Hand-over after the visit to the palletizing customer.

They make end-of-line packing machines and sell through dealers. They want a collaborative palletizing robot: a six-axis arm on a lifting column, with a suction gripper for cartons. The users are small packing firms that still stack by hand. Volume is 600 a year.

**The work**
- Cartons are 400 x 300 mm, 150 to 300 mm high and up to 6 kg. Six a minute, placed within 2 mm.
- Two pallets of 800 x 1,200 x 144 mm stand left and right, long sides facing the machine, near edges at most 1.1 m apart. Stacks reach 1.5 m above the floor.
- Hand trucks bring the pallets and will bump whatever stands between them.
- The arm is sold as 10 kg at the tool face, gripper included, with 1,300 mm reach.
- Joints should make a full turn each way wherever the arm's own links allow.
- The lift moves once per layer. Its full travel may take 8 s.

**The place**
- Dry halls with carton dust; IP54.
- No fence: ISO 10218-1 and ISO/TS 15066 apply. If the electricity fails, the arm must hold and the carton must not drop. Compressed air stays on.
- Complete machine under 100 kg, without the cabinet.

**What it must fit**
- Tool face to ISO 9409-1-50-4-M6.
- Dealers also put the arm on their own pedestals: four M8 on a 170 mm circle, two 8 mm pins.
- The customer's cabinet gives the arm 48 V, 350 W in normal work, and trips above 13 A. Data is RS-485. The lift has its own 48 V driver there.
- Air is 6 bar through 10 mm hose.

Dealers must be able to change a joint on site with hand tools.

It is a middle-priced machine: cost counts, but not ahead of reliability. The customer has turning, milling, assembly and test in house, and regular suppliers for castings, forgings, extrusions, sheet metal, welding, mouldings, rubber, gears, springs, heat treatment, coating and electronics.

# The design

**The far corner of a tall stack**

I put the pallets' near edges 470 mm from the base axis. With the cartons' 400 mm sides across the pallet, the farthest carton centre is then 1,070 mm out and 450 mm along, a radius of 1,161 mm. The cups hang 219 mm below the wrist centre. With links of 612.7 and 571.55 mm, the wrist there can stand 588 mm above or below the shoulder.

A fixed pedestal therefore covers 1,176 mm of carton-top heights. The job needs 1,206 mm, from 294 (pallet plus the lowest carton) to 1,500. A longer arm would load the shoulder more. A 500 mm lift, which carries the shoulder from 861 to 1,361 mm, leaves the arm about 92% stretched at the extremes.

With equal guide overlap, a two-tube column would stand about 790 mm high when closed. Three tubes close to 680 mm, which helps with the first layer.

**One motor for two lifting stages**

The arm and its load weigh 43.5 kg, or 427 N. At full reach they tilt the column with about 270 Nm. The guide rows are 158 and 175 mm apart at full lift, so they press with about 1,700 and 1,540 N. With friction of 0.2, and with each stage moving at half speed, that adds some 650 N at the top. I size the lift for 1,500 N at 80 mm/s.

That is 120 W. The geared servo gives 6 Nm at 576 rpm, or 362 W, so the drive may lose two thirds. Tr16x4 screws reach an estimated 35 to 45%, so the margin is thin even before gear losses; if it fails under load, a larger gearmotor must go in.

A 50-tooth gear turns two 48-tooth wheels: one on the lower screw, one on a hexagon shaft. A bronze gear slides on the hexagon with the middle stage and turns the upper screw, so one turn lifts 8 mm. Belts would be quieter but need tensioning inside a closed column. Each bronze nut has a steel safety nut.

**Taking the play out of extruded tubes**

A few tenths of play over 158 mm would show as more than 2 mm at the gripper. Acetal pads on two sides therefore face adjustable shoes on the other two, set to 0.02 mm. Both stages together then add about 0.3 mm at full reach.

The tubes are 6063 extrusions, 163, 146 and 129 mm square, with screw ports in their section. Walls are 6.5, 6.5 and 5 mm.

**Six joints from three modules**

At the shoulder the load needs 98 N x 1.304 m = 128 Nm. The links add an estimated 125 to 145 Nm. At the elbow the load needs 98 x 0.691 = 68 Nm and the links about 40. With the gripper hanging, wrist 1 carries 98 x 0.12 = 12 Nm; another tool with its load 300 mm from that axis needs 29.

| Module | Joints | Motor x 101 x 0.8 | Rated | Peak |
|---|---|---|---|---|
| Large | base, shoulder | 3.6 Nm: 291 | 281 (gear limit) | 330 |
| Medium | elbow | 1.65 Nm: 133 | 133 | 150 |
| Small | three wrists | 0.55 Nm: 44 | 44 | 54 |

Hat-type strain wave gears leave the middle open, and their crossed roller bearings carry the tilting load. Planetary gears would add backlash at 1.3 m. One module size throughout would put shoulder-sized weight at the wrist.

**Wires through a full turn**

Slip rings would add wear and cost in every joint. Instead, four fine-stranded wires pass through a hollow tube in each joint, from drive board to drive board, loose in all but the elbow. The supply pair is 1.5 mm² as far as the elbow, because the cabinet trips at 13 A. Behind an 8 A fuse it drops to AWG18.

Air runs outside, in a 26 mm conduit with four loops of 950 to 1,160 mm. The base and shoulder loops stand out about 400 mm from the base axis, hence the pallet mark at 470. A rotary union takes the turns of wrist 3.

**Holding when the electricity fails**

Each motor shaft carries a three-armed steel star between friction linings. A spring lifts a pin between the arms; a solenoid holds it down while the joint runs. A full-torque friction brake would need a much larger magnet.

The large brake slips at 6.7 Nm, or 677 Nm at the output, well above the 270 Nm load. The price is some sag: up to 120° at the motor is 1.2° at the joint, or 27 mm at full reach from the shoulder alone.

The lift motor has its own brake. The air valve is normally open, so the ejector keeps sucking without electricity.

**Shells, tubes and seams**

At 600 to 1,800 housings of a size each year, pressure die-casting tools are hard to pay back, and milling from solid wastes most of the block. Gravity die casting in A356 with a sand core suits. It asks for walls of 3.5 to 4 mm and 1.5 mm of stock on machined faces.

The links are drawn 6061 tubes, Ø106 and Ø85 with 3 mm walls, welded to turned ends. At 270 Nm the larger bears 11 MPa, so stiffness and room set its size.

Large and medium seams have face teeth and two clamp halves with two M5 screws. The smaller seams have radial M4 screws. Rubber rings cover them all.

Shafts, output flanges and cable tubes are turned; brake discs and covers are laser cut. Lids, pads and shoes are injection moulded, since they repeat enough to carry a tool.

**Gripping cardboard**

Six Ø70 bellows cups at only 20 kPa hold 6 x 3,848 mm² x 0.02 = 462 N, against 59 N of carton. They draw the carton up 6 mm against six aluminium rests, which stop it swaying. The galleries are drilled in the pocketed plate, so no hoses hang there. Gripper and union weigh about 3 kg, which leaves 7 kg for the carton.

**Between the trucks**

The column stands on a 300 x 300 x 20 mm steel plate with four M12 anchors. Steel guides 248 mm from the axis are to keep trucks off it; their 4 mm angles and M10 anchors have yet to be worked out for a loaded truck's bump. They don't position the pallet; a floor mark does. The conduit loops stand out further, so the guides must move outward.

**Building and servicing**

Each joint is built and tested as a unit: motor and gear from the output side, then brake, encoders and board from the lid side. The column is nested from the inside out and closed from below. The arm is built upward from the foot, then wired and closed.

To change a joint, a dealer opens lids, cuts the ties, takes the contacts out of their plugs, draws out the wires, frees the conduit and undoes the seams. Two doors serve the gears and the lower screw; a port in the middle tube serves the upper screw. Each door ends 1 mm above the plate under it, so the foam sheet glued behind it reaches down to that plate and closes the slit. Caps close the adjusters in the outer tube.

**Against the brief**

- Payload and reach: reach met, 1,304 mm against 1,300. 10 kg there is to be tested: the shoulder has only about 3% rated margin at the upper weight estimate, before the conduit's weight; if that uses it up, the links must get lighter.
- Stack height: met; the farthest carton's top can be at 1,730 mm.
- Pallet gap: met, 940 mm of 1,100.
- Carton weight: met by estimate, 7 kg against 6.
- Six a minute: to be tested. Half a base turn takes at least 1.5 s.
- Placing within 2 mm: to be tested.
- Lift travel: 6.3 s by calculation; to be tested under load. Drive duty is limited to 10%; a 300 mm layer step every 80 s uses 5%.
- Full turns: five joints can make them, and the elbow turns 168° until its own links meet. With the conduit on, this is missed for lasting use: near the range ends it bends to about R40 and twists hard, and the wrist loop can kink. Normal stacking stays away from there. Since a kinked hose would starve the ejector and drop the carton, the loops must be reshaped before release and last full turns in a test, as must the wires inside; until then the controller bars those range ends. Larger loops may push the pallets outward, by at most 80 mm each before the gap passes 1.1 m.
- IP54: to be tested on the arm; missed on the column, whose moving tubes have only wipers. Before release it must get a bellows over them, with a filtered vent and an end that unfastens to reach the grease port and upper adjusters, and then pass the same test. Still to be worked out are its folds, which must close from 640 to 140 mm, its fastenings, and the vent, which must pass some 15 litres of air in 6.3 s. The mast is notched to leave the folds 28.5 mm beside the middle tube; whole, it would leave 8.5 mm. The model still shows the conduit loops as they were, and lacks the bellows and its vent.
- Working without a fence: to be tested. Joint torque comes from motor current, with a force sensor only at the tool. The safety functions must be shown to reach PL d, category 3 (ISO 10218-1:2011), and contact forces to keep to ISO/TS 15066.
- Power failure: to be tested. The arm holds only after sagging, with elbow and wrist 1 by about 44 mm; the customer has to be asked whether that will do, or the stars need more arms.
- Mass: not yet shown to be under 100 kg. The estimate is 81.5 kg, but about 92 if every piece comes out at its drawn weight, without the bellows; the first machine has to be weighed.
- Tool face and foot pattern: met, with four M6 on 50 mm, a 63 mm spigot and a 6 mm pin hole; four M8 on 170 mm and two 8 mm pins.
- Supply: 350 W to be tested; the controller limits moves to 615 W, or 12.8 A, just below the trip, so its error must be measured and the limit lowered to suit. Data is RS-485 and the hose 10 mm, as asked; the pressure left at the ejector is unproven until measured.
- Joint change with hand tools: to be tested; the plugs' contacts need an extraction tool, which comes with each spare joint.
- Cost: not costed.

Two more weak spots remain. The gripper can strike the forearm, so motion planning includes it. The lower guide rows' shoes cover their adjusters, so those rows are set before nesting, and the tubes have no holes to them, which would only let dust in; only the upper rows can be reset from outside. A wear test must cover the lower ones; if their play costs the 2 mm, they need sprung shoes.

design.py (build123d, millimetres) builds the pieces and their assembly, and ends with product, the parts list, where each made piece names the folder of its shop programs. Its other words: bodies: what moves as one, the first standing still; joins: how the copies of a body hold; joints: a tree, each at 0 in the pose drawn; stops: copies that meet at the end of a range; loops: pins that close a linkage; couples: gears, screws, belts and cables; followers: pushed along until they touch; springs: their two ends; order: each copy with the way it comes from, and how far; show: about six seconds of the product at work; stands: false if it is held, hung or bolted down; mounted: what a wall, door or bench holds; yearly: how many are made in a year; spec: the ratings, loads, sizes and flows of such a product; drives: what moves each axis; tools: tool points with their payload; harnesses: wires and cables with their ends, holds and runs, cut to length; tolerances: datums, sizes and fits that matter, by piece. Part 1 of 5:

FILE: design.py
"""Six-axis collaborative arm, 10 kg and 1300 mm, on a three-stage lift column, with a suction gripper for cartons."""

import math
from collections import defaultdict
from types import SimpleNamespace as Sizes

from build123d import *


def sin(angle):
    return math.sin(math.radians(angle))


def cos(angle):
    return math.cos(math.radians(angle))


def tan(angle):
    return math.tan(math.radians(angle))


X, Y, Z = Vector(1, 0, 0), Vector(0, 1, 0), Vector(0, 0, 1)

# ---- Axes
BASE_TO_SHOULDER = 180.7
UPPER_ARM = 612.7
FOREARM = 571.55
WRIST_OFFSET = 174.15
WRIST_STEP = 119.85
TOOL_REACH = 116.55
ELBOW_STEP = 127
SHOULDER_STEP = WRIST_OFFSET + ELBOW_STEP - WRIST_STEP
ELBOW_FOLD = 168  # the elbow module turns 360 each way like the others; beyond this the forearm meets the upper arm
STROKE = 500  # of the whole column, half of it in each stage

# ---- Pose
LIFTED = 20
BASE_TURN = -21
UPPER_ARM_RISE = 50
FOREARM_RISE = 11

# ---- Threads and screws
PITCH = {2: 0.4, 3: 0.5, 4: 0.7, 5: 0.8, 6: 1, 8: 1.25, 10: 1.5}
CLEARANCE = {3: 3.4, 4: 4.5, 5: 5.5, 6: 6.6, 8: 9}
CAP_HEAD = {3: (5.5, 2.5), 4: (7, 3), 5: (8.5, 4), 6: (10, 5), 8: (13, 6)}  # ISO 4762: head, key
COUNTERBORE = {3: 6.5, 4: 8, 5: 9.5, 6: 11}
G14 = (13.157, 1.337)  # ISO 228 pipe thread: diameter, pitch
DRILL_POINT = 140

# ---- Seams. Lengths count from the middle of the black ring, + toward the toothed flange or the spigot.
SKIN_STEP = 0.4  # ports and tube ends lie this much inside the black ring
SEAM_EDGE = 0.6  # the chamfer of the housings beside each ring
RING_WALL = 1.5
RING_PLAY = 0.5
RING_STRETCH, RING_LIP = 0.7, 0.2  # off the bore's radius, and into each shoulder
SLIDE_WALL, SLIDE_SLIT = 0.8, 1.5
FLANK = 30  # of teeth and clamp faces
RIM = 2.75  # half the width of both lips together
LIP_HEIGHT = 2.5
POCKET_FACE, TOOTH_ROOT, TOOTH_HEIGHT = 1.15, 1.35, 2
POCKET_DEPTH, KEY_POCKET_DEPTH = 2.4, 3.2  # one wider tooth sets the orientation
CLAMP_WIDTH, CLAMP_GAP, CLAMP_GRIP, CLAMP_SEAT, CLAMP_FLAT = 12.6, 1.2, 7, 9, 3.6
COLLAR_END, COLLAR_WALL, SPIGOT_END = 5, 4, -7
SLIP = 0.025  # off the radius of every spigot
NECK_ROOT = 1  # the chamfer between a neck and its shoulder


def clamped(r, teeth, throat, cored, wall):
    """throat: the bore's radius on the toothed side; cored: in the cast neck; wall: the cast shoulder behind it."""
    lip = r - 12.5
    return Sizes(clamped=True, r=r, gap=7, lip=lip, neck=lip - LIP_HEIGHT, throat=throat, cored=cored, wall=wall, teeth=teeth, screw_r=r - 7.3, nose=lip, end=POCKET_FACE)


def screwed(r, screws):
    collar = r - RING_WALL - SLIDE_WALL
    return Sizes(clamped=False, r=r, gap=5.5, nose=collar, bore=collar - COLLAR_WALL, throat=r - 10, cored=r - 10, wall=5, end=COLLAR_END, screws=screws)


LARGE_SEAM, MEDIUM_SEAM, FOREARM_SEAM, SMALL_SEAM = clamped(75, 16, 55, 53.5, 7), clamped(58, 12, 40.2, 37.5, 7), screwed(53, 12), screwed(45, 6)

# ---- Joint modules: z runs from the output seam to the lid, x toward the side port.
LID_WALL, LID_DRAFT, LID_CROWN, LID_BEAD, LID_NOSE = 2, 3, 2.5, 1.6, 1.4
LID_POCKET, LID_TAPER = 8, 2.4
LID_GAP, LID_WASHER = 0.8, 0.5
GASKET, GASKET_FITTED = 3, 2  # foam, in a rebate of the lid
POST, POST_INSET = 8, 8
BEARING_WIDTH, BEARING_LIP = 7, 1.5
BEARING_FLOAT, PRELOAD_STRIP = 0.8, 0.4  # room behind the front bearing, and the disc spring in it
SPRING_BITE = 0.2  # disc springs are drawn this much higher than they sit
GEAR_SCREWS, OUTPUT_SCREWS = 12, 12
CAM_HUB, CAM_FLAT, FLAT_PLAY = 8, 0.9, 0.08  # from the back of the output flange; depth of its two flats; room for the adhesive at each
WINDING_GAP = 1
STATOR_TEETH, MAGNETS, ROTOR_RIM, ROTOR_HUB, ROTOR_WEB = 24, 20, 5, 2.5, 4
GREASE_WALL, GREASE_RIM, GREASE_GAP, INPUT_SEAL = 0.8, 1.5, 0.5, (7, 4)  # the seal: outside less bore, and width
STAR_THICK, STAR_ARMS, STAR_TIP, STAR_ROOT, STAR_PLAY = 2, 3, 2.5, 5, 0.3  # an arm's width at its tip, and the radius at its root
BRAKE_LIFT, BRAKE_WASHER, LINING, BRAKE_CONE, BRAKE_NUT = 0.5, 1, 0.8, 0.3, 2.5
SHAFT_SPACER_PLAY, JOURNAL_SHORT = 0.1, 0.5  # on the diameter; the rear journal ends this much inside the spacer
PIN, PIN_COLLAR, PIN_BELOW, PIN_ABOVE, PIN_STROKE, PIN_SPRING = 4, (9, 1.8), 11, 9, 2.5, 8
PIN_SHANK, PIN_VENT, PIN_BOSS = 6, 0.3, 13
CODE_SEAT, CODE_RING, CODE_GAP, CODE_TRACK = 10, 1.6, 1.4, 4  # over the deck; thick; to the board, which leaves 0.5 to the head; inside the rim
CODE_HUB, ENCODER_SCREW = (6, 4), (2, 6)  # wall and height of the output ring's hub
BOARD, BOARD_SPACER, PLATE = 1.6, 8, 4
HEAT_BOSS, GAP_PAD = 6, 1.25  # the pad is squeezed to 1 on the switches
TIE_POST, TIE_PEG, BOARD_POST, TIE_HOLE = (7, 14), 4, (4.4, 12), 3  # on the heat plate, and on the board
NOTCH, TUBE_BUSH = 14, (0.6, 1.5, 5)  # the bush: wall, flange, shank
PEGS = {"Mega-Fit 4": (2.3, 8, 3), "Micro-Fit 4": (2, 4.5, 1), "Micro-Fit 3": (-2.4, 6, 1.3)}  # of the Molex headers: outward, to each side, diameter
SOLENOID, SOLENOID_LENGTH, SOLENOID_BELOW = 10, 20, 7
PUSH_ROD, ARMATURE, POLE = 2.5, (5, 9.5), 6
SPRING_OUTSIDE, SPRING_WIRE, SPRING_COILS, SPRING_FREE = 3.7, 0.3, 16, 15.5
SPACER_STUD, SPACER_HOLE = 7.5, 6
GLUE, LEAD_WAY, TUBE_SEAT, CABLE_TUBE_WALL = 0.03, 7, 0.25, 1.25
JOURNAL_TIGHT, SEAT_PLAY = 0.005, 0.012  # on the radius: bearings are pressed on k5 journals, and bonded into their seats


def module(**sizes):
    """A joint size, with the heights of its stack worked out."""
    j = Sizes(**sizes)
    j.r, j.gap = j.seam.r, j.seam.gap
    j.shoulder = j.back + j.gear_length
    j.floor = j.shoulder + j.floor_thick
    j.stack_from = j.shoulder + WINDING_GAP + j.end_turns
    j.stack_to = j.stack_from + j.stack
    j.rear_bearing = j.stack_to + j.winding + 0.5
    j.lead_way = j.rear_bearing - LEAD_WAY / 2
    j.front_bearing = j.back - 0.5 - BEARING_WIDTH
    j.deck = j.rear_bearing + BEARING_WIDTH + BEARING_LIP
    j.brake = j.deck + BRAKE_LIFT
    j.shaft_spacer = BEARING_LIP + BRAKE_LIFT
    j.tail_from = j.brake - JOURNAL_SHORT
    j.star = j.brake + BRAKE_WASHER + LINING
    j.brake_top = j.star + STAR_THICK + LINING + BRAKE_WASHER
    j.nut = j.brake_top + j.disc_spring[1] + BRAKE_CONE
    j.code = j.deck + CODE_SEAT
    j.board = j.code + CODE_RING + CODE_GAP
    j.post_top = j.board - j.raised
    j.plate = j.board + BOARD + BOARD_SPACER
    j.mouth = j.plate + PLATE + 0.5
    j.lid_floor = j.plate + PLATE + j.lid_spacer + LID_WALL
    j.barrel = j.stator / 2 + j.wall
    j.pin_r = j.stator / 2 + 3.5
    j.post_r = j.r - POST_INSET
    j.pilot, j.rotor_bore, j.seal_land, j.code_bore = j.journal + 2, j.journal + 3, j.journal + 5, j.shaft_bore + 2
    j.front = TOOTH_ROOT + 0.5 if j.seam.clamped else -3
    return j


LARGE = module(
    name="Large", seam=LARGE_SEAM, out=88, port=SHOULDER_STEP - 88, seat=144, tilt=16, top=179, lid_edge=12, posts=(30, 90, 150, 210, 270, 330),
    wall=4, rib=4, floor_thick=15, back=17, web=10, land=125, seal=7, pin_at=240, lid_spacer=33, raised=0, notch=57, way=64, key_at=195,
    size=32, gear=142, gear_length=42, gear_circle=132, spline=110, spline_width=14, output_circle=100, cup=82, bolt=5, gear_screw=35, output_screw=30,
    stator=94, stack=30, end_turns=4, winding=6, rotor=70, journal=30, bearing=42, shaft_bore=20, tube=17, tube_bearing=23,
    tail=28, flats=25, lining=42, star_arm=9, disc_spring=(42, 0.8), code_ring=45,
    bridges=((-8, 31, 0), (-8, 43, 0), (-8, 55, 0)), pad=(17, 6), bosses=((-8, 43, 18, 30),), amps=17, lead="2.5 mm2", arch=44, bus_arch=36, disc=36,
    plugs=dict(J1=(48, 180), J2=(44, 0), J3=(52, 60), J4=(52, 300)), series=dict(J1="Mini-Fit 4", J2="Mini-Fit 4", J3="Mega-Fit 4", J4="PH 2"))
MEDIUM = module(
    name="Medium", seam=MEDIUM_SEAM, out=66, port=69, seat=105, tilt=22, top=139, lid_edge=11, posts=(45, 135, 225, 315),
    wall=3.5, rib=8, floor_thick=14, back=16, web=10, land=92, seal=6, pin_at=270, lid_spacer=18, raised=BOARD_SPACER, notch=45, way=50.5, key_at=200,
    size=25, gear=110, gear_length=34, gear_circle=102, spline=85, spline_width=10, output_circle=72, cup=63.5, bolt=4, gear_screw=30, output_screw=25,
    stator=85, stack=17, end_turns=3, winding=5, rotor=64, journal=25, bearing=37, shaft_bore=17, tube=15, tube_bearing=21,
    tail=22, flats=20, lining=34, star_arm=9, disc_spring=(38, 0.7), code_ring=35,
    bridges=((3, 23, 180), (-4, 35, 0), (4, 47, 0)), pad=(15, 6), bosses=((0, 35, 24, 30),), amps=12, lead="1.5 mm2", arch=36, bus_arch=35, disc=26,
    plugs=dict(J1=(38, 180), J2=(35, -20), J3=(35, 19), J4=(42, 241)), series=dict(J1="VH 4", J2="Mini-Fit 4", J3="Mini-Fit 6", J4="PH 2"))
SMALL = module(
    name="Small", seam=SMALL_SEAM, out=62, port=WRIST_STEP - 62, seat=95.5, tilt=16, top=120, lid_edge=9, posts=(60, 180, 300),
    wall=3.5, rib=8, floor_thick=12.5, back=12.5, web=9, land=65, seal=5, pin_at=240, lid_spacer=12, raised=0, notch=30, way=37, key_at=158,
    size=17, gear=80, gear_length=26.5, gear_circle=74, spline=60, spline_width=6.5, output_circle=54, cup=43.5, bolt=3, gear_screw=25, output_screw=20,
    stator=60, stack=14, end_turns=3, winding=4, rotor=42, journal=20, bearing=32, shaft_bore=14, tube=12, tube_bearing=18,
    tail=18, flats=16.5, lining=30, star_arm=6, disc_spring=(30, 0.5), code_ring=30,
    bridges=((10.5, -20, 0), (4.5, 19, 180), (1.5, 36, 0)), pad=(10, 4), bosses=((10.5, -20, 11, 5), (3, 27.5, 14, 22)), amps=4, lead="AWG20", arch=27, bus_arch=27, disc=19,
    plugs=dict(J1=(29, 121), J2=(25.5, -28), J3=(25, 29), J4=(27, 205), J5=(29, 153)),
    series=dict(J1="Micro-Fit 4", J2="Micro-Fit 4", J3="Micro-Fit 3", J4="PH 2", J5="PH 4"))
CAST_STOCK = 1.5

# ---- Foot, tubes and bend
FOOT, FOOT_RIM, FOOT_BLEND, FOOT_CIRCLE, FOOT_HOLLOW = 190, 20, 20, 170, 136
FOOT_SEAM = BASE_TO_SHOULDER - LARGE.out
FOOT_POCKET, FOOT_POCKET_ANGLE = 8.5, 35  # radius round the bolt, half the opening
FOOT_SOCKET_AT, FOOT_SOCKET_Z, FOOT_SOCKET_SEAT, FOOT_DOWELS, FOOT_TIE_AT = 60, 13, 1.5, 120, 105
FOOT_DOWEL, FOOT_SLOT, FOOT_DOWEL_DEPTH = 8, 11, 9  # a hole places the foot and a slot clocks it, so that any arm fits any column
TUBE_WALL, TUBE_SPIGOT = 3, 12
UPPER_TUBE, FOREARM_TUBE = 106, 85
UPPER_ROOT, UPPER_HEAD, FOREARM_ROOT, FOREARM_HEAD = 35, 21, 25, 18  # from the seam to the plain tube
FLARE_BLEND, FLARE_END = 10, 5  # the radius with which a flare runs into the tube, and how far before the weld
BEND_IN, BEND_OUT, BEND_WALL = ELBOW_STEP - MEDIUM.out, 67.5, 3.5  # from the corner to the two seams
UPPER_TUBE_LENGTH = UPPER_ARM - LARGE.port - MEDIUM.port - UPPER_ROOT - UPPER_HEAD
FOREARM_TUBE_LENGTH = FOREARM - BEND_OUT - SMALL.port - FOREARM_ROOT - FOREARM_HEAD

# ---- Tool end: z from the last seam
TOOL_FACE = SMALL.out - TOOL_REACH
ISO_CIRCLE, ISO_SPIGOT, ISO_RECESS, ISO_DEPTH, ISO_PIN = 50, 63, 31.5, 6, 6  # ISO 9409-1-50-4-M6
SENSOR_TOP, SENSOR_HUB, SENSOR_BOTTOM = -33, -42, -48
TOOL_BORE, SENSOR_CIRCLE, HUB, HUB_CIRCLE, HUB_PILOT = 71, 79.5, 30, 19, 8
HUB_DOWEL, HUB_DOWELS, TOOL_THREAD = 5, 21, 8.5  # sensor and flange are screwed together, and reamed as a pair
FLANGE_GAP, FLANGE_SEAL, FLANGE_SEAL_Z = 0.6, (61, 2), -45.2  # the O-ring is squeezed by a fifth
SPOKE, SPOKE_END, SENSOR_PILOT = 6, 27, 2  # 10 microstrain (2 mV) at 100 N; 115 MPa at the wrist's 54 N m, 255 when its brake slips
OVERLOAD_GAP = 0.15  # the flange's rim lands on the sensor at 135 N m; the spokes would yield at 240
TOOL_BOARD, TOOL_POSTS = 69, 61
TOOL_SOCKET_AT, TOOL_SOCKET_Z = 90, -15
TOOL_PLUGS, TOOL_TIE = dict(J1=(22, 270), J2=(12, 90), J3=(15, 195)), Vector(4, 0)
TOOL_NETS = ("ANALOG_1", "ANALOG_2", "IN_1", "IN_2", "+12V", "OUT_1", "OUT_2", "GND")
GAUGE_NETS = ("+3V3", *(f"GAUGE_{k}" for k in range(1, 7)), "GND")

# ---- Column
BASE, BASE_THICK, ANCHOR_AT = 300, 20, 125
SHIELD_HEIGHT, SHIELD_THICK, SHIELD_PITCH = 224, 4, 93
CASE, CASE_HEIGHT, CASE_ROOF = 200, 42, 20
DOOR, DOOR_WAY, DOOR_SCREWS, DOOR_Z, DOOR_PRESS = (124, 36, 2), (100, 30), 112, 19, 0.5  # one before each gear train, to grease it, the hexagon and the lower screw
CASE_POCKET, CASE_BOLTS = (162, 176), (91, (-75, -25, 25, 75))
PARTITION, PARTITION_Y, PARTITION_PLAY, POCKET_CORNER = 4, 4, 3, 12  # the wall between gears and wires
CASE_TIES = {"motor leads": (60, 56, 90), "left of the room": (-42, 64, 45), "back of the room": (20, 75, 0)}  # x, y and heading
OUTER, MIDDLE, INNER, CORNER = 163, 146, 129, 12
COLUMN_WALL = {OUTER: 6.5, MIDDLE: 6.5, INNER: 5}  # thicker where an open mouth carries a row of guides
OUTER_LENGTH, MIDDLE_LENGTH, INNER_LENGTH = 460, 476, 550
GROOVE_AT, GROOVE = 15, 0.8
PORTS = {OUTER: [(73.5, 73.5)], MIDDLE: [(63, 63)], INNER: [(54, 54), (57.5, 18)]}  # screw ports in one quarter
PORT_BOSS = {OUTER: 6.5, MIDDLE: 5.5, INNER: 6}
TUBE_DOWEL, DOWEL_RIB = (4, 16), 7.5  # each plate is screwed to its tube, and the two are reamed together through the plate
PAD, PAD_AT, PEG, PAD_PLAY = (16, 30), 44, 6, 0.02  # the gib plugs are set until only a film of grease is left
PAD_END = {OUTER: 22, MIDDLE: 22, INNER: 16}
GIB_AT, GIB_THREAD, GIB_LENGTH, GIB_KEY = {OUTER: 50, MIDDLE: 44, INNER: 39}, 16, 5.5, 6
SHOE, SHOE_PEG, SHOE_BORE = (14, 2.5), (8, 2), 4
GREASE_PORT, GREASE_PLUG, GREASE_KEY_DEPTH, GREASE_PORT_Z = (24, 1.5), 7, 3.5, STROKE / 2 - 20
WIPER, WIPER_PLAY, PEG_TIGHT = 3, 0.4, 0.045
DECK, DECK_REST, NUT_PLATE = 20, 20, 13
TOP_PLATE, TOP_THICK, PLATE_CORNER = 200, 15, 8
LEAD_SCREW, LEAD, JOURNAL, LOCK_NUT, DRIVE_SHAFT = 16, 4, 10, 5, 13  # Tr16x4; the drive shaft is a hexagon
THRUST_BEARING, SLEEVE_BEARING, SEAT_DEPTH = (10, 30, 14), (20, 32, 7), 17
CIRCLIP, CIRCLIP_SLOT, CIRCLIP_GROOVE = 1.2, 1.3, {20: 19, 30: 31.4, 32: 33.7}  # DIN 471 and DIN 472
CIRCLIP_BACK, CIRCLIP_LUG, CIRCLIP_EYE, CIRCLIP_TAPER = {20: 2.6, 30: 3, 32: 3.2}, {20: 4, 30: 4.8, 32: 5.4}, 2, 0.7
BEARING_SPACER = (29, 4)  # bore and height
KEY, KEY_LENGTH, KEY_SEAT, KEY_AT = 3, 12, 1.8, -21  # DIN 6885 A
NUT, NUT_LENGTH, NUT_FLANGE, NUT_RECESS, NUT_HOLES = 22, 44, (44, 26, 6), 7, 17
STOP_COLLAR, STOP_PIN = (20, 10), 4  # DIN 705 B
MODULE, GEAR_WIDTH, GEAR_HUB, BACKLASH = 1.5, 10, (16, 5), 0.06  # the backlash comes off each gear
MOTOR_TEETH, WHEEL_TEETH, LINK_TEETH, MOTOR_HUB = 50, 48, 23, (28, 7)
SCREW_Y, MOTOR_X, WHEEL_SPAN = -47.5, 2, 76
LOWER_SCREW, SHAFT_AT = (Vector(MOTOR_X + side * WHEEL_SPAN / 2, SCREW_Y) for side in (-1, 1))
UPPER_SCREW = SHAFT_AT - X * MODULE * LINK_TEETH
MOTOR_AT = Vector(MOTOR_X, SCREW_Y + math.sqrt((MODULE * (MOTOR_TEETH + WHEEL_TEETH)) ** 2 - WHEEL_SPAN ** 2) / 2)
MOTOR, MOTOR_LENGTH, MOTOR_HOLES, MOTOR_PILOT, MOTOR_SHAFT, MOTOR_FLANGE = 86, 240, 69.6, 73, (14, 37), 10  # NEMA 34
REST_POSTS, HOME_SENSOR, LEAD_HOLE, LIFT_SOCKET_Z, LIFT_SOCKET_TAIL = [(-60, -15), (60, -15)], (-56, 35), (60, 28), 11.5, 20
TOP_SENSOR, SENSOR_TAIL = DECK_REST + STROKE / 2 - 4, 12  # z on the back of the outer tube: it loses the deck 4 mm before the stop
SHOULDER_SUNK, GEAR_BELOW = SEAT_DEPTH - THRUST_BEARING[2], THRUST_BEARING[2] + GEAR_HUB[1] + GEAR_WIDTH
UPPER_LENGTH = SHOULDER_SUNK + NUT_RECESS - NUT_FLANGE[2] + NUT_LENGTH + STROKE // 2
LOWER_LENGTH, SHAFT_LENGTH = UPPER_LENGTH + DECK_REST, DECK_REST + STROKE // 2 + DECK
CASE_TOP = BASE_THICK + CASE_HEIGHT
DECK_Z = CASE_TOP + DECK_REST + LIFTED / 2
NUT_PLATE_Z = DECK_Z + DECK + LIFTED / 2
COLUMN_TOP = NUT_PLATE_Z + NUT_PLATE + INNER_LENGTH + TOP_THICK
GUIDE_AT, GUIDE_LENGTH, GUIDE_HEIGHT, GUIDE_FLANGE, GUIDE_THICK = 248, 1100, 100, 65, 4
GUIDE_WING, GUIDE_WING_ANGLE, GUIDE_BEND, GUIDE_RELIEF, GUIDE_PITCH, GUIDE_HOLE, GUIDE_CORNER = 100, 30, 6, 12, 300, 42, 6

# ---- Dress pack and gripper
CONDUIT, HOSE, HOSE_BORE = 26, 10, 7
CLIP, CLIP_HOLES, CLIP_FOOT = (54, 20, 20), 44, 7  # across, along, height of the conduit
BRACKET, TIE_MOUNT, COLUMN_TIE = 5, (8, 14, 4), (68, 80)  # the tie: x and z on the back of the outer tube
CONDUIT_CLIP, CONDUIT_RISE = (5, 36), 18  # y, and z from the column's top; the conduit leaves it a little upward, and lies level with the plate
BRACKET_SCREWS = (30, 80)
SADDLE, STEM, EYE_WALL = (20, 5), 12, 3.5
STRAPS = {  # the eye stands out from the tube's axis and along from the strap; it is swivelled on its stem, and leans away from the tube
    "Shoulder": Sizes(tube=2 * LARGE.r, wide=10, thick=1.5, at=LARGE.port, turn=20, out=100, along=31, swivel=32, lean=15),
    "Upper arm": Sizes(tube=UPPER_TUBE, wide=20, thick=2, at=155, turn=46, out=100, along=-13, swivel=-76, lean=45),
    "Forearm": Sizes(tube=FOREARM_TUBE, wide=7.6, thick=1.5, at=320, turn=-15, out=62, along=0, swivel=20, lean=0)}
LINK, LINK_HIGH, LINK_BEND = 33, 28, 15  # cable and hose keep the carrier's bow at a radius of 125
LINK_WIDE, CHEEK, CROSSBAR, LINK_WAIST, LINK_PIN, LINK_PLAY, LINK_SWING = 38, 2.5, (12, 3), 20, 9, 0.2, 30
CHAIN_Y, CHAIN_DROP, CHAIN_LEAN, CHAIN_LEGS = 123, 46, 18, (9, 8)  # the top pivot under the column's top; the links of the leaning and the upright leg
CHAIN_END, CHAIN_END_AT, CHAIN_SCREWS, CHAIN_CLAMP = (28, 30), 31, 26, 15.5  # the end brackets: long and high, from the pivot
MAST, MAST_NOTCH, MAST_SCREWS, MAST_TIES = (60, 30, 280), (20, 165), (22, (15, 150)), {"mast foot": (35, 0, 20), "mast": (52, 0, 145)}  # an angle on the back of the outer tube
VALVE, VALVE_LENGTH, VALVE_DOME, VALVE_Z = 37, 80, 15, 212  # z: on the mast
VALVE_FOOT, VALVE_HOLES, VALVE_SCREW_Z, VALVE_INLET = (20.5, 34, 14), 24, 16, (45, 35)  # the inlet: heading and z
ELBOW, ELBOW_HIGH, ELBOW_LONG, PORT_DEPTH = 18, 14, 24, 8
UNION, UNION_HEIGHT = 84, 44
UNION_CORE, UNION_SLEEVE, UNION_PLAY, UNION_WEB, UNION_HOLES = 66, (-27, -3), 0.3, 13, (33, 15.5)
UNION_WAY, UNION_WAY_Z, UNION_PAD, UNION_LUG, LUG_Z = 8, -15, (44, 40), (-33, 38, 70), (-12, 4)
STAY_RING, STAY_WALL, STAY_SLIT, STAY_Z = 6, 3, 2, 6  # z: from the last seam
STAY_EARS, STAY_SCREW_Y, STAY_AT, STAY_PIN = ((10, 58), (-34, 72)), 53, (63, 112), (8, 70)
GLAND, GLAND_AT, GLAND_HEIGHT = 33, 105, 31
GLAND_THREAD, GLAND_NUT, HOSE_ARM, HOSE_ARM_HEADING, HOSE_ARM_SCREWS = (25, 1.5), 6, 20, 146, (92, 110)
EJECTOR, EJECTOR_Z, EJECTOR_PORT, SILENCER = (48, 96, 34), -6, (-26, -16), (26, 12)
EJECTOR_HOLES = 28
GRIPPER, CUP_PITCH, CUP_ROWS = (260, 200, 20), 92, 36
GALLERY_Z, CROSS_GALLERY, PLUG = 11.5, -15, 7
GRIPPER_SKIN, GRIPPER_RIM, GRIPPER_RIB, GRIPPER_BOSS = 1.5, 3, (17, 24), (13, 10)
CUP, CUP_HEIGHT, NIPPLE = 70, 34, 4
REST, REST_HEIGHT, REST_PITCH, REST_ROWS = 35, 32, 78, 90
REST_BORE, REST_FLOOR = 30, 4


# ---------------------------------------------------------------- Features

def polar(r, angle, z=0):
    return Vector(r * cos(angle), r * sin(angle), z)


def circle_of(count, diameter, z=0, first=0):
    return [polar(diameter / 2, first + k * 360 / count, z) for k in range(count)]


def quarters(x, y, z=0):
    return [Vector(a * x, b * y, z) for a, b in ((1, 1), (-1, 1), (-1, -1), (1, -1))]


def frame(origin, z_dir, x_dir=None):
    return Plane(origin=origin, x_dir=x_dir, z_dir=z_dir).location


def broken(points):
    """The corners of a profile; (r, z, c) is a corner with a chamfer c."""
    corners = []
    for before, point, after in zip(points[-1:] + points[:-1], points, points[1:] + points[:1]):
        for other in (before, after) if len(point) > 2 else (None,):
            share = point[2] / math.dist(point[:2], other[:2]) if other else 0
            corners.append(tuple(a + share * (b - a) for a, b in zip(point[:2], other or point)))
    return corners


def turned(profile):
    with BuildPart() as part:
        with BuildSketch(Plane.XZ):
            with BuildLine():
                Polyline(*broken(profile), close=True)
            make_face()
        revolve(axis=Axis.Z)
    return part.part


def ring_profile(bore, outside, z0, z1):
    return [(bore / 2, z0), (outside / 2, z0), (outside / 2, z1), (bore / 2, z1)]


def ring(bore, outside, z0, z1):
    return turned(ring_profile(bore, outside, z0, z1))


def hole(at, along, d, depth, through=False, kind="drill", head=None, sink=0, pitch=0, deeper=0):
    """A hole from its mouth. head: a counterbore's diameter and depth; sink: a countersink's diameter; deeper: the tap drill's lead."""
    return Sizes(at=Vector(at), along=Vector(along), d=d, depth=depth, through=through, kind=kind, head=head, sink=sink, pitch=pitch, deeper=deeper,
                 core=round(20 * (d - pitch)) / 20 if kind == "ream" else round(d - pitch, 1))


def tapped(at, along, d, depth, through=False, pitch=0, deeper=0, head=None):
    pitch = pitch or PITCH[d]
    return hole(at, along, d, depth, through, "tap", head, pitch=pitch, deeper=deeper or (0 if through else 2 * pitch))


def reamed(at, along, d, depth, through=False):
    return hole(at, along, d, depth, through, "ream", pitch=0.15, deeper=0 if through else 1)


def passing(at, along, screw, depth, sunk=0, countersunk=False):
    return hole(at, along, CLEARANCE[screw], depth, True, head=(COUNTERBORE[screw], sunk) if sunk else None, sink=2.24 * screw * countersunk)


def drill(*patterns):
    """Cuts the holes into the part that is being built."""
    cutters = []
    for h in (h for pattern in patterns for h in pattern):
        r, end = h.d / 2, h.depth + h.deeper
        if h.head:
            mouth = [(h.head[0] / 2, 0), (h.head[0] / 2, h.head[1]), (r, h.head[1])]
        else:
            mouth = [(h.sink / 2, 0), (r, h.sink / 2 - r)] if h.sink else [(r, 0)]
        wall = [(r, h.depth), (h.core / 2, h.depth), (h.core / 2, end)] if h.deeper and h.kind == "tap" else [(r, end)]
        point = 0 if h.through else wall[-1][0] / tan(DRILL_POINT / 2)
        cutters.append(frame(h.at, h.along) * turned([(0, 0), *mouth, *wall, (0, end + point)]))
    add(cutters, mode=Mode.SUBTRACT)


# ---------------------------------------------------------------- Seams

NECK = RIM + LIP_HEIGHT * tan(FLANK)


def port_profile(s):
    """The side of a seam with the pockets or the collar, from its shoulder inward."""
    if s.clamped:
        return [(s.neck + NECK_ROOT, -s.gap), (s.neck, NECK_ROOT - s.gap), (s.neck, -NECK), (s.lip, -RIM), (s.lip, POCKET_FACE)]
    return [(s.nose, -s.gap), (s.nose, COLLAR_END, 0.3), (s.bore, COLLAR_END, 0.5), (s.bore, SPIGOT_END)]


def spigot_profile(s):
    """The side of a seam with the teeth or the spigot, from its face outward."""
    if s.clamped:
        return [(s.throat, TOOTH_ROOT - TOOTH_HEIGHT), (s.lip, TOOTH_ROOT - TOOTH_HEIGHT), (s.lip, RIM), (s.neck, NECK), (s.neck, s.gap)]
    return [(s.bore - 8.5, SPIGOT_END), (s.bore - SLIP, SPIGOT_END, 0.8), (s.bore - SLIP, s.gap)]


def port_edge(s):
    inward = SKIN_STEP + SEAM_EDGE
    return [(s.r + 1, -s.gap - SEAM_EDGE), (s.r - SKIN_STEP, -s.gap - SEAM_EDGE), (s.r - inward, -s.gap)]


def port_waste(s):
    """What is turned off a cast port."""
    inside = port_profile(s)[-1][1]
    return turned([*port_edge(s), *port_profile(s), (0, inside), (0, s.end + 5), (s.r + 1, s.end + 5)])


def tooth_depths(s):
    return [(k * 360 / s.teeth, POCKET_DEPTH if k else KEY_POCKET_DEPTH) for k in range(s.teeth)]


def tooth_wedges(s):
    with BuildPart() as wedges:
        for angle, depth in tooth_depths(s):
            with BuildSketch(Plane(origin=polar(s.cored - 3, angle), x_dir=polar(1, angle + 90), z_dir=polar(1, angle))):
                half = (depth + 0.5) / tan(FLANK)
                Polygon((0, POCKET_FACE - depth), (half, POCKET_FACE + 0.5), (-half, POCKET_FACE + 0.5), align=None)
            extrude(amount=s.lip - s.cored + 4)
    return wedges.part


def tooth_gaps(s):
    with BuildPart() as gaps:
        add(ring(2 * s.throat - 1, 2 * s.lip + 1, TOOTH_ROOT - TOOTH_HEIGHT - 0.2, TOOTH_ROOT))
        add(tooth_wedges(s), mode=Mode.SUBTRACT)
    return gaps.part


def seam_ways(s):
    return circle_of(s.screws, 2, first=30)


def collar_holes(s, place=Location()):
    seam = Plane(place)
    return [passing(seam.from_local_coords(way * s.nose), seam.origin - seam.from_local_coords(way), 4, COLLAR_WALL + 0.5, countersunk=True) for way in seam_ways(s)]


def spigot_holes(s, through):
    return [tapped(way * s.bore, -way, 4, 9 if through else 7.5, through) for way in seam_ways(s)]


def machine_port(s, place):
    add(place * port_waste(s), mode=Mode.SUBTRACT)
    if s.clamped:
        add(place * tooth_wedges(s), mode=Mode.SUBTRACT)
    else:
        drill(collar_holes(s, place))


def machine_spigot(s, through):
    if s.clamped:
        add(tooth_gaps(s), mode=Mode.SUBTRACT)
    else:
        drill(spigot_holes(s, through))


def clamp_profile(s):
    half, play, outside = CLAMP_WIDTH / 2, 0.4, s.r - RING_WALL
    mouth, bottom = NECK - play * tan(FLANK), RIM - play * tan(FLANK)
    return [(s.neck + play, -half), (outside, -half), (outside, half), (s.neck + play, half),
            (s.neck + play, mouth), (s.lip + play, bottom), (s.lip + play, -bottom), (s.neck + play, -mouth)]


def clamp_holes(s):
    reach = math.sqrt((s.r - RING_WALL) ** 2 - (s.screw_r - CLAMP_SEAT / 2) ** 2)
    return [hole((s.screw_r, reach, 0), -Y, CLEARANCE[5], reach, True, head=(CLAMP_SEAT, reach - CLAMP_GRIP)), tapped((-s.screw_r, CLAMP_GAP / 2, 0), Y, 5, 10)]


def clamp_half(s):
    """Both halves are alike: a screw seat at one end, a thread at the other."""
    with BuildPart() as half:
        add(turned(clamp_profile(s)))
        split(bisect_by=Plane.ZX.offset(CLAMP_GAP / 2))
        drill(clamp_holes(s))
        split(bisect_by=Plane.YZ.offset(s.screw_r + CLAMP_FLAT), keep=Keep.BOTTOM)
    return half.part


def flat_ring_profile(s):
    """It is stretched over the seam, and a lip at each side presses on the shoulder."""
    bore, lip, tip, half = s.r - RING_WALL - RING_STRETCH, s.r - RING_WALL + 0.3, s.gap + RING_LIP, s.gap - RING_PLAY - 0.4
    return [(bore, -tip), (lip, -tip), (s.r, -half), (s.r, half), (lip, tip), (bore, tip)]


def slide_ring_profile(s):
    return ring_profile(2 * s.nose, 2 * (s.nose + SLIDE_WALL), -s.gap, COLLAR_END)


def slide_ring(s):
    with BuildPart() as part:
        add(turned(slide_ring_profile(s)))
        Box(s.r, SLIDE_SLIT, 4 * s.gap, align=(Align.MIN, Align.CENTER, Align.CENTER), mode=Mode.SUBTRACT)
    return part.part


def make_large_clamp_half():
    return clamp_half(LARGE_SEAM)


def make_medium_clamp_half():
    return clamp_half(MEDIUM_SEAM)


def make_large_flat_ring():
    return turned(flat_ring_profile(LARGE_SEAM))


def make_medium_flat_ring():
    return turned(flat_ring_profile(MEDIUM_SEAM))


def make_forearm_flat_ring():
    return turned(flat_ring_profile(FOREARM_SEAM))


def make_small_flat_ring():
    return turned(flat_ring_profile(SMALL_SEAM))


def make_forearm_slide_ring():
    return slide_ring(FOREARM_SEAM)


def make_small_slide_ring():
    return slide_ring(SMALL_SEAM)


# ---------------------------------------------------------------- Joint housings and lids

def port_frame(j):
    return frame((j.port, 0, j.out), X, Z)


def seat_plane(j, above=0):
    return Plane(origin=(0, 0, j.seat + above / cos(j.tilt)), x_dir=(cos(j.tilt), 0, sin(j.tilt)), z_dir=(-sin(j.tilt), 0, cos(j.tilt)))


def port_blend(j, way):
    """The blend between barrel and port, above (1) or below (-1): tight in the crotch, wide on the flanks, running out at the sides."""
    sunk = 0.25
    with BuildPart() as blend:
        for angle in range(-84, 85, 6):
            y, z = (j.r - SKIN_STEP - sunk) * sin(angle), (j.r - SKIN_STEP - sunk) * cos(angle)
            x = math.sqrt((j.r - sunk) ** 2 - y * y)
            limits = [j.port - j.gap - x, 0.5 * z] + [j.out - j.gap - z + 0.5] * (way < 0)
            radius = sum(limit ** -3 for limit in limits) ** (-1 / 3)
            points = [(0, radius), (radius * (1 - cos(45)),) * 2, (radius, 0), (radius, -2), (-2, -2), (-2, radius)]
            points = [(x + a, j.out + way * (z + b)) for a, b in points]
            with BuildSketch(Plane.XZ.offset(y)):
                with BuildLine():
                    ThreePointArc(*points[:3])
                    Polyline(*points[2:], points[0])
                make_face()
        loft()
    return blend.part


def housing_skin(j):
    """The outside of the casting, with stock on its mouth, port and lid seat."""
    with BuildPart() as skin:
        with BuildSketch(Plane(origin=(0, 0, j.gap - CAST_STOCK), x_dir=-X, z_dir=Z)):
            Circle(j.r)
        extrude(amount=j.top)
        with BuildSketch(Plane(origin=(0, 0, j.out), x_dir=-Z, z_dir=X)):
            Circle(j.r - SKIN_STEP)
        extrude(amount=j.port - j.gap + CAST_STOCK)
        add([port_blend(j, 1), port_blend(j, -1)])
        with BuildSketch(Plane(port_frame(j)).offset(-j.gap)):
            Circle(j.seam.nose + CAST_STOCK)
        extrude(amount=j.gap + j.seam.end + CAST_STOCK)
        split(bisect_by=seat_plane(j, CAST_STOCK), keep=Keep.BOTTOM)
    return skin.part


def housing_bore(j, stock=0):
    """Seats of seal and gear, stator and rear bearing, from the mouth inward."""
    steps = [(j.gear / 2, j.shoulder), (j.stator / 2 + GLUE, j.stack_to), (j.stator / 2 - 1, j.rear_bearing),
             (j.bearing / 2 + SEAT_PLAY, j.rear_bearing + BEARING_WIDTH), (j.bearing / 2 - 2, j.deck + CAST_STOCK + 1 + stock)]
    points, z = [], j.gap
    for k, (r, to) in enumerate(steps):
        lead_in = 0.5 * (k in (0, 1, 3) and not stock)
        points += [(r + lead_in, z)] * bool(lead_in) + [(r - stock, z - stock + lead_in), (r - stock, to - stock)]
        z = to
    return points


def brake_deck(j):
    """What lies under the star and the pin's collar. It is faced to 0.05 from the mouth, which is turned in one chucking with the rear bearing's seat."""
    with BuildSketch() as deck:
        Circle(j.pin_r - PIN / 2)
        with Locations(polar(j.pin_r, j.pin_at)):
            Circle(PIN_COLLAR[0] / 2 + 1)
    return deck.sketch


def housing_room(j):
    """What the core leaves free: the bores and the brake's deck with their stock, the wire way round the motor barrel, and the port."""
    inside, chamber_end = j.r - j.wall, j.port - j.gap - j.seam.wall
    with BuildPart() as room:
        with BuildSketch(Plane(origin=(0, 0, j.out), x_dir=-Z, z_dir=X)):
            Circle(inside - SKIN_STEP)
        extrude(amount=chamber_end)
        if chamber_end - 5 < j.r:
            Box(2 * j.port, 2 * math.sqrt(j.r ** 2 - (chamber_end - 5) ** 2), 2 * j.floor, mode=Mode.SUBTRACT)
        with BuildSketch(Plane(origin=(0, 0, j.out), x_dir=-Z, z_dir=X)):
            Circle(j.seam.cored)
        extrude(amount=j.port + j.seam.end + CAST_STOCK)
        Cylinder(j.r, 2 * j.floor, rotation=(0, 0, 180), mode=Mode.SUBTRACT)
        with BuildSketch(Plane(origin=(0, 0, j.floor), x_dir=-X, z_dir=Z)):
            Circle(inside)
        extrude(amount=j.top - j.floor)
        with BuildSketch(Plane.XY.offset(j.floor)):  # motor barrel, its ribs and the boss of the brake pin
            Circle(j.barrel)
            for angle in j.posts:
                Rectangle(j.r, j.rib, rotation=angle, align=(Align.MIN, Align.CENTER))
            reach = j.pin_r if inside - j.pin_r > 10 else j.r
            with Locations(polar(reach / 2, j.pin_at)):
                SlotCenterToCenter(reach, PIN_BOSS, rotation=j.pin_at)
        extrude(amount=j.deck - j.floor, mode=Mode.SUBTRACT)
        extrude(Pos(Z * j.deck) * brake_deck(j), amount=CAST_STOCK, mode=Mode.SUBTRACT)
        with BuildSketch(Plane.XY.offset(j.floor)):  # posts for the board
            for angle in j.posts:
                with Locations(polar(j.post_r + POST_INSET / 2, angle)):
                    SlotCenterToCenter(POST_INSET, POST, rotation=angle)
        extrude(amount=j.post_top + CAST_STOCK - j.floor, mode=Mode.SUBTRACT)
        bore = housing_bore(j, CAST_STOCK)
        add(turned([(0, bore[0][1]), *bore, (0, bore[-1][1])]))
    return room.part


def board_recess(j):
    return j.r - j.wall + 0.4


def housing_holes(j):
    grip = j.gear_length - j.spline_width - 2
    return Sizes(
        gear=[tapped(at, Z, j.bolt, j.gear_screw - grip + 1.3) for at in circle_of(GEAR_SCREWS, j.gear_circle, j.shoulder, 15)],
        posts=[tapped(polar(j.post_r, angle, j.post_top), -Z, 3, SPACER_STUD + 1) for angle in j.posts],
        spring=[hole(polar(j.pin_r, j.pin_at, j.deck), -Z, PIN, PIN_BELOW + PIN_SPRING)],
        pin=[reamed(polar(j.pin_r, j.pin_at, j.deck), -Z, PIN_SHANK, PIN_BELOW + 0.2)],
        leads=[hole((j.barrel, 0, j.lead_way), -X, LEAD_WAY, j.wall + 2, True)])


def housing(j):
    with BuildPart() as part:
        add(housing_skin(j))
        add(housing_room(j), mode=Mode.SUBTRACT)
        split(bisect_by=seat_plane(j), keep=Keep.BOTTOM)
        bore = housing_bore(j)
        add(turned([(0, 0), (j.r + 2, 0), (j.r + 2, j.gap + SEAM_EDGE + 0.2), (j.r + 0.2, j.gap + SEAM_EDGE + 0.2), (j.r - SEAM_EDGE, j.gap), *bore, (0, bore[-1][1])]), mode=Mode.SUBTRACT)
        add(ring(0, 2 * board_recess(j), j.post_top, j.top), rotation=(0, 0, 180), mode=Mode.SUBTRACT)
        extrude(Pos(Z * j.deck) * brake_deck(j), amount=CAST_STOCK, mode=Mode.SUBTRACT)
        machine_port(j.seam, port_frame(j))
        drill(*vars(housing_holes(j)).values())
    return part.part


def lid_body(j, inset):
    """The lid's dome with its screw pockets: the outside, or with inset the room under it."""
    low = j.seat - (j.r + 10) * tan(j.tilt) - 5
    edge = (j.r - inset - LID_TAPER, j.top - inset - LID_CROWN)
    with BuildPart() as body:
        with BuildSketch(Plane.XZ) as outline:
            with BuildLine():
                Polyline((0, j.top - inset), (0, low), (j.r - inset + 0.4, low), edge)
                TangentArc((0, j.top - inset), edge, tangent=(1, 0))
            make_face()
            fillet(outline.vertices().sort_by(Axis.Y)[-2], j.lid_edge - inset)
        revolve(axis=Axis.Z)
        if not inset:  # the bead, drawn out toward the port
            for above, inward in ((0, 0), (2.4, 0.05), (3.8, 0.9), (4.6, 2.4)):
                with BuildSketch(seat_plane(j, LID_GAP + above)):
                    with Locations((LID_NOSE, 0)):
                        Ellipse((j.r + LID_BEAD + LID_NOSE - inward) / cos(j.tilt), j.r + LID_BEAD - inward)
            loft(ruled=True)
        for angle in j.posts:
            with BuildSketch(Plane.XY.offset(j.lid_floor - inset)):
                with Locations(polar(j.r, angle)):
                    SlotCenterToCenter(2 * POST_INSET, LID_POCKET + 1.6 * inset, rotation=angle)
            extrude(amount=15, taper=-LID_DRAFT, mode=Mode.SUBTRACT)
    return body.part


def lid_holes(j):
    return [passing(polar(j.post_r, angle, j.lid_floor), -Z, 3, LID_WALL) for angle in j.posts]


def lid_rebate(j):
    with BuildPart() as rebate:
        Cylinder(j.r + 0.5, 2 * j.top)
        split(bisect_by=seat_plane(j))
        split(bisect_by=seat_plane(j, GASKET_FITTED), keep=Keep.BOTTOM)
    return rebate.part


def lid(j):
    with BuildPart() as part:
        add(lid_body(j, 0))
        add(lid_body(j, LID_WALL), mode=Mode.SUBTRACT)
        split(bisect_by=seat_plane(j, LID_GAP))
        add(lid_rebate(j), mode=Mode.SUBTRACT)
        drill(lid_holes(j))
    return part.part


def gasket_radii(j):
    return j.r, board_recess(j)


def gasket(j):
    outside, inside = gasket_radii(j)
    with BuildPart() as part:
        with BuildSketch():
            Ellipse(outside / cos(j.tilt), outside)
            Ellipse(inside / cos(j.tilt), inside, mode=Mode.SUBTRACT)
        extrude(amount=GASKET)
    return part.part


# ---------------------------------------------------------------- Inside the joints

def flange_profile(j):
    s = j.seam
    outside = spigot_profile(s) if s.clamped else [*spigot_profile(s)[:2], (s.bore - SLIP, COLLAR_END, 0.3)]
    rim, bore, seat, floor = j.back + 2.5, j.tube / 2 + TUBE_SEAT, j.bearing / 2 + SEAT_PLAY, j.front_bearing - BEARING_FLOAT
    return [(bore, j.front, 0.4), (outside[0][0], j.front), *outside, (j.land / 2, outside[-1][1]), (j.land / 2, rim, 0.8), (j.spline / 2 + SLIP, rim, 0.4),
            (j.spline / 2 + SLIP, j.back), (seat, j.back, 0.4), (seat, floor), (bore, floor)]


def flange_holes(j):
    top = j.front if j.seam.clamped else SPIGOT_END
    return [passing(at, Z, j.bolt, j.back - top, sunk=j.back - j.web - top) for at in circle_of(OUTPUT_SCREWS, j.output_circle, top, 15)]


def output_flange(j):
    with BuildPart() as part:
        add(turned(flange_profile(j)))
        machine_spigot(j.seam, through=False)
        drill(flange_holes(j))
    return part.part


def cable_tube_profile(j):
    r, bore, collar, seat, end = j.tube / 2, j.tube / 2 - CABLE_TUBE_WALL, j.front - 1.5, j.front_bearing - BEARING_FLOAT, j.mouth
    tight, journal = r + TUBE_SEAT + 0.025, r + JOURNAL_TIGHT
    return [(bore, collar, 0.5), (r + 2, collar), (r + 2, j.front), (tight, j.front), (tight, seat), (journal, seat + 0.8), (journal, end, 0.3), (bore, end, 0.5)]


def shaft_profile(j, stock=0):
    """Front journal, seat of the wave generator, land of the seal, seat of the rotor, rear journal, the brake's tail, and the spigot of the code ring.

    The land is induction hardened, and then plunge ground, free of lead, together with both journals.
    """
    cam, end = j.back + CAM_HUB, j.code + CODE_RING
    journal, pilot, land, rotor, spigot = j.journal / 2 + JOURNAL_TIGHT + stock, j.pilot / 2 - GLUE, j.seal_land / 2 + stock, j.rotor_bore / 2 - GLUE, j.code_bore / 2 - GLUE
    return [(j.shaft_bore / 2, j.front_bearing), (journal, j.front_bearing, 0.5 + stock), (journal, j.back - 0.5), (pilot, j.back - 0.5, 0.3), (pilot, cam), (land, cam, 0.8 + stock),
            (land, j.stack_from), (rotor, j.stack_from), (rotor, j.rear_bearing, 0.4), (journal, j.rear_bearing), (journal, j.tail_from, 0.2 + stock),
            (j.tail / 2, j.tail_from), (j.tail / 2, j.code, 0.3), (spigot, j.code), (spigot, end, 0.3), (j.shaft_bore / 2, end)]


def shaft_flats(j):
    """Across, from and to: one pair drives the wave generator, the other the brake's washers."""
    return (j.pilot - 2 * (CAM_FLAT + FLAT_PLAY), j.back - 0.5, j.back + CAM_HUB), (j.flats, j.tail_from, j.code)


def motor_shaft(j):
    with BuildPart() as part:
        add(turned(shaft_profile(j)))
        for across, start, end in shaft_flats(j):
            with Locations(*((side * across, 0, start) for side in (-1, 1))):
                Box(across, 2 * across, end - start, align=(Align.CENTER, Align.CENTER, Align.MIN), mode=Mode.SUBTRACT)
    return part.part

def shaft_spacer_profile(j):
    bore, r = (j.journal + SHAFT_SPACER_PLAY) / 2, j.rotor_bore / 2
    return [(bore, 0), (r, 0), (r, j.shaft_spacer, 0.2), (bore, j.shaft_spacer, 0.2)]


def shaft_spacer(j):
    """Through it the brake's nut and disc spring clamp the rear bearing's inner ring on its shoulder, against the wave generator's thrust when the joint brakes."""
    return turned(shaft_spacer_profile(j))


def double_d(d, across):
    with BuildSketch() as bore:
        Circle(d / 2)
        Rectangle(across, 2 * d, mode=Mode.INTERSECT)
    return bore.sketch


def seal_seat(j):
    return j.shoulder - GREASE_GAP - 1 - INPUT_SEAL[1]


def grease_wall_profile(j):
    """Shuts the gear's grease off from the motor: the skirt is bonded in the stator's bore, and the hub carries a lip seal inside the flexspline."""
    skirt, seat, mouth, face = j.stator / 2, (j.seal_land + INPUT_SEAL[0]) / 2, seal_seat(j), j.shoulder - GREASE_GAP
    return [(seat, mouth, 0.4), (seat + GREASE_RIM, mouth), (seat + GREASE_RIM, face), (skirt, face), (skirt, j.stack_from, 0.4), (skirt - GREASE_RIM, j.stack_from),
            (skirt - GREASE_RIM, face + GREASE_WALL), (seat - 2, face + GREASE_WALL), (seat - 2, mouth + INPUT_SEAL[1]), (seat, mouth + INPUT_SEAL[1])]


def brake_star(j):
    """A disc spring clamps it between two linings, on washers that the shaft's flats drive.

    The nut is set with a torque wrench until the star slips at 6.7, 3.3 or 1.2 N m: about two and a half times the rated load, under what the gear bears for a moment.
    Its tapered arms are springs: one that meets the pin at top speed stops the star with 1.6 kN and 1250 MPa at most, and stays straight.
    """
    tip, hub = j.pin_r - PIN / 2 - 0.6, j.lining / 2
    root = j.star_arm + (j.star_arm - STAR_TIP) * hub / (tip - hub)
    with BuildPart() as part:
        with BuildSketch() as outline:
            Circle(hub)
            with PolarLocations(0, STAR_ARMS, j.pin_at + 180 / STAR_ARMS):
                Polygon((0, -root / 2), (tip, -STAR_TIP / 2), (tip, STAR_TIP / 2), (0, root / 2), align=None)
            fillet([v for v in outline.vertices() if abs(math.hypot(v.X, v.Y) - hub) < 0.01 and abs(v.Y) > 0.01], STAR_ROOT)
            fillet([v for v in outline.vertices() if math.hypot(v.X, v.Y) > tip], 0.5)
            Circle((j.tail + STAR_PLAY) / 2, mode=Mode.SUBTRACT)
        extrude(amount=STAR_THICK)
    return part.part


def brake_washer(j):
    with BuildPart() as part:
        with BuildSketch():
            Circle(j.disc_spring[0] / 2 + 0.5)
            add(double_d(j.tail + 0.2, j.flats + 0.15), mode=Mode.SUBTRACT)
        extrude(amount=BRAKE_WASHER)
    return part.part


def brake_pin_profile(stock=0):
    shank, stem, (collar, high) = PIN_SHANK / 2 - SLIP + stock, PIN / 2, PIN_COLLAR
    return [(0, -PIN_BELOW), (shank, -PIN_BELOW, 0.3 + stock), (shank, 0), (collar / 2, 0), (collar / 2, high, 0.2), (stem, high), (stem, PIN_ABOVE, 0.3), (0, PIN_ABOVE)]


def make_brake_pin():
    """A flat along the shank vents the blind bore, so that air doesn't hold the pin back."""
    with BuildPart() as part:
        add(turned(brake_pin_profile()))
        with Locations((PIN_SHANK / 2 - PIN_VENT, 0)):
            Box(PIN_SHANK, PIN_SHANK, PIN_BELOW, align=(Align.MIN, Align.CENTER, Align.MAX), mode=Mode.SUBTRACT)
    return part.part


def make_brake_spring():
    return ring(SPRING_OUTSIDE - 2 * SPRING_WIRE, SPRING_OUTSIDE, 0, PIN_SPRING)


def tie_post_at(j, ref):
    """Half way from the cable tube to a plug."""
    r, angle = j.plugs[ref]
    return polar(r / 2, angle, PLATE)


def heat_plate_holes(j):
    return [reamed((0, 0, PLATE), -Z, j.tube_bearing + GLUE, PLATE, True), tapped(polar(j.pin_r, j.pin_at, PLATE), -Z, SOLENOID, PLATE, True, 1),
            *(passing(polar(j.post_r, angle, PLATE), -Z, 3, PLATE) for angle in j.posts),
            *(hole(tie_post_at(j, ref), -Z, TIE_PEG, PLATE, True) for ref in ("J1", "J5") if ref in j.plugs)]


def heat_bosses(j):
    with BuildSketch() as bosses:
        for x, y, along, across in j.bosses:
            with Locations((x, y)):
                RectangleRounded(along, across, 1)
    return bosses.sketch


def heat_plate_outline(j):
    with BuildSketch() as outline:
        Circle(j.disc)
        for reach, angle, width in [(j.post_r, angle, 7.5) for angle in j.posts] + [(j.pin_r, j.pin_at, SOLENOID + 4.5)]:
            with Locations(polar(reach / 2, angle)):
                SlotCenterToCenter(reach, width, rotation=angle)
        add(heat_bosses(j))
    return outline.sketch


def heat_plate(j):
    """Its bosses take the heat of the switches through gap pads; the brass spacers lead it on into the housing."""
    with BuildPart() as part:
        extrude(heat_plate_outline(j), amount=PLATE)
        extrude(heat_bosses(j), amount=-HEAT_BOSS)
        drill(heat_plate_holes(j))
    return part.part


def board_tie_at(j):
    return Vector(j.way - 3, -(NOTCH + TIE_HOLE) / 2 - 2)


def drive_board(j):
    with BuildPart() as part:
        with BuildSketch():
            Circle(board_recess(j) - 0.6)
            Circle(j.tube / 2 + 1.5, mode=Mode.SUBTRACT)
            with Locations((j.notch + 15, 0)):  # the wires come up here from the port
                RectangleRounded(30, NOTCH, 3, mode=Mode.SUBTRACT)
            with Locations(board_tie_at(j)):
                Circle(TIE_HOLE / 2, mode=Mode.SUBTRACT)
            with Locations(*(polar(j.post_r, angle) for angle in j.posts)):
                Circle(1.6, mode=Mode.SUBTRACT)
            with Locations(polar(j.pin_r, j.pin_at)):
                Circle(PIN / 2 + 0.75, mode=Mode.SUBTRACT)
            for ref in (ref for ref, series in j.series.items() if series in PEGS):
                (r, angle), (outward, aside, d) = j.plugs[ref], PEGS[j.series[ref]]
                with Locations(*(polar(r + outward, angle) + polar(side * aside, angle + 90) for side in (-1, 1))):
                    Circle(d / 2, mode=Mode.SUBTRACT)
        extrude(amount=BOARD)
    return part.part


def make_large_housing():
    return housing(LARGE)


def make_medium_housing():
    return housing(MEDIUM)


def make_small_housing():
    return housing(SMALL)


def make_large_lid():
    return lid(LARGE)


def make_medium_lid():
    return lid(MEDIUM)


def make_small_lid():
    return lid(SMALL)


def make_large_lid_gasket():
    return gasket(LARGE)


def make_medium_lid_gasket():
    return gasket(MEDIUM)


def make_small_lid_gasket():
    return gasket(SMALL)


def make_large_output_flange():
    return output_flange(LARGE)


def make_medium_output_flange():
    return output_flange(MEDIUM)


def make_small_output_flange():
    return output_flange(SMALL)


def make_large_cable_tube():
    return turned(cable_tube_profile(LARGE))


def make_medium_cable_tube():
    return turned(cable_tube_profile(MEDIUM))


def make_small_cable_tube():
    return turned(cable_tube_profile(SMALL))


def make_large_motor_shaft():
    return motor_shaft(LARGE)


def make_medium_motor_shaft():
    return motor_shaft(MEDIUM)


def make_small_motor_shaft():
    return motor_shaft(SMALL)


def make_large_shaft_spacer():
    return shaft_spacer(LARGE)


def make_medium_shaft_spacer():
    return shaft_spacer(MEDIUM)


def make_small_shaft_spacer():
    return shaft_spacer(SMALL)


def make_large_brake_star():
    return brake_star(LARGE)


def make_medium_brake_star():
    return brake_star(MEDIUM)


def make_small_brake_star():
    return brake_star(SMALL)


def make_large_brake_washer():
    return brake_washer(LARGE)


def make_medium_brake_washer():
    return brake_washer(MEDIUM)


def make_small_brake_washer():
    return brake_washer(SMALL)


def make_large_grease_wall():
    return turned(grease_wall_profile(LARGE))


def make_medium_grease_wall():
    return turned(grease_wall_profile(MEDIUM))


def make_small_grease_wall():
    return turned(grease_wall_profile(SMALL))


def make_large_heat_plate():
    return heat_plate(LARGE)


def make_medium_heat_plate():
    return heat_plate(MEDIUM)


def make_small_heat_plate():
    return heat_plate(SMALL)


def make_large_drive_board():
    return drive_board(LARGE)


def make_medium_drive_board():
    return drive_board(MEDIUM)


def make_small_drive_board():
    return drive_board(SMALL)


# ---------------------------------------------------------------- Foot, tubes, bend and tool end

def foot_profile():
    s = LARGE_SEAM
    seam = [(r, z + FOOT_SEAM) for r, z in [(s.r - SKIN_STEP, -s.gap), *port_profile(s), (s.throat, POCKET_FACE)]]
    return [(FOOT_HOLLOW / 2, 0, 1), (FOOT / 2, 0, 0.8), (FOOT / 2, FOOT_RIM), *seam, (s.throat, FOOT_SEAM - 15), (FOOT_HOLLOW / 2, FOOT_SEAM - 32)]


def foot_section():
    with BuildSketch() as section:
        Polygon(*broken(foot_profile()), align=None)
        fillet(section.vertices().sort_by_distance((FOOT / 2, FOOT_RIM))[0], FOOT_BLEND)
    return section.sketch


def foot_pocket():
    with BuildSketch() as pocket:
        tip, length = FOOT_CIRCLE / 2 - FOOT_POCKET / sin(FOOT_POCKET_ANGLE), 45
        Polygon((tip, 0), (tip + length, -length * tan(FOOT_POCKET_ANGLE)), (tip + length, length * tan(FOOT_POCKET_ANGLE)), align=None)
        fillet(pocket.vertices().sort_by(Axis.X)[0], FOOT_POCKET)
    return pocket.sketch


def foot_slot():
    with BuildSketch() as slot:
        with Locations(polar(-FOOT_CIRCLE / 2, FOOT_DOWELS)):
            SlotOverall(FOOT_SLOT, FOOT_DOWEL, rotation=FOOT_DOWELS)
    return slot.sketch


def foot_holes():
    way = polar(1, FOOT_SOCKET_AT)
    return Sizes(
        bolts=[hole(at, -Z, 8.5, FOOT_RIM, True) for at in circle_of(4, FOOT_CIRCLE, FOOT_RIM)],
        dowel=[reamed(polar(FOOT_CIRCLE / 2, FOOT_DOWELS), Z, FOOT_DOWEL, FOOT_DOWEL_DEPTH)],
        socket=[tapped(way * FOOT / 2 + Z * FOOT_SOCKET_Z, -way, 16, 14, True, 1.5, deeper=15, head=(22, FOOT_SOCKET_SEAT))])


def make_foot():
    with BuildPart() as part:
        with BuildSketch(Plane.XZ):
            add(foot_section())
        revolve(axis=Axis.Z)
        with BuildSketch(Plane.XY.offset(FOOT_RIM)):
            pocket = foot_pocket()
            with PolarLocations(0, 4):
                add(pocket)
        extrude(amount=FOOT_SEAM, mode=Mode.SUBTRACT)
        add(Pos(Z * FOOT_SEAM) * tooth_wedges(LARGE_SEAM), mode=Mode.SUBTRACT)
        extrude(foot_slot(), amount=FOOT_DOWEL_DEPTH, mode=Mode.SUBTRACT)
        drill(*vars(foot_holes()).values())
    return part.part


def tube_end_profile(s, tube, length):
    """A seam flange that flares down to the drawn tube, with a spigot inside it."""
    seam, spigot, end = spigot_profile(s), tube / 2 - TUBE_WALL - 0.1, length + TUBE_SPIGOT
    return [*seam, (s.r - SKIN_STEP, s.gap, 0.3), (s.r - SKIN_STEP, s.gap + 2.5), (tube / 2, length - FLARE_END), (tube / 2, length), (spigot, length),
            (spigot, end, 1), (spigot - 3, end, 0.5), (spigot - 3, length - FLARE_END), (seam[0][0], s.gap + 3)]


def tube_end_section(s, tube, length):
    with BuildSketch() as section:
        Polygon(*broken(tube_end_profile(s, tube, length)), align=None)
        fillet(section.vertices().sort_by_distance((tube / 2, length - FLARE_END))[0], FLARE_BLEND)
    return section.sketch
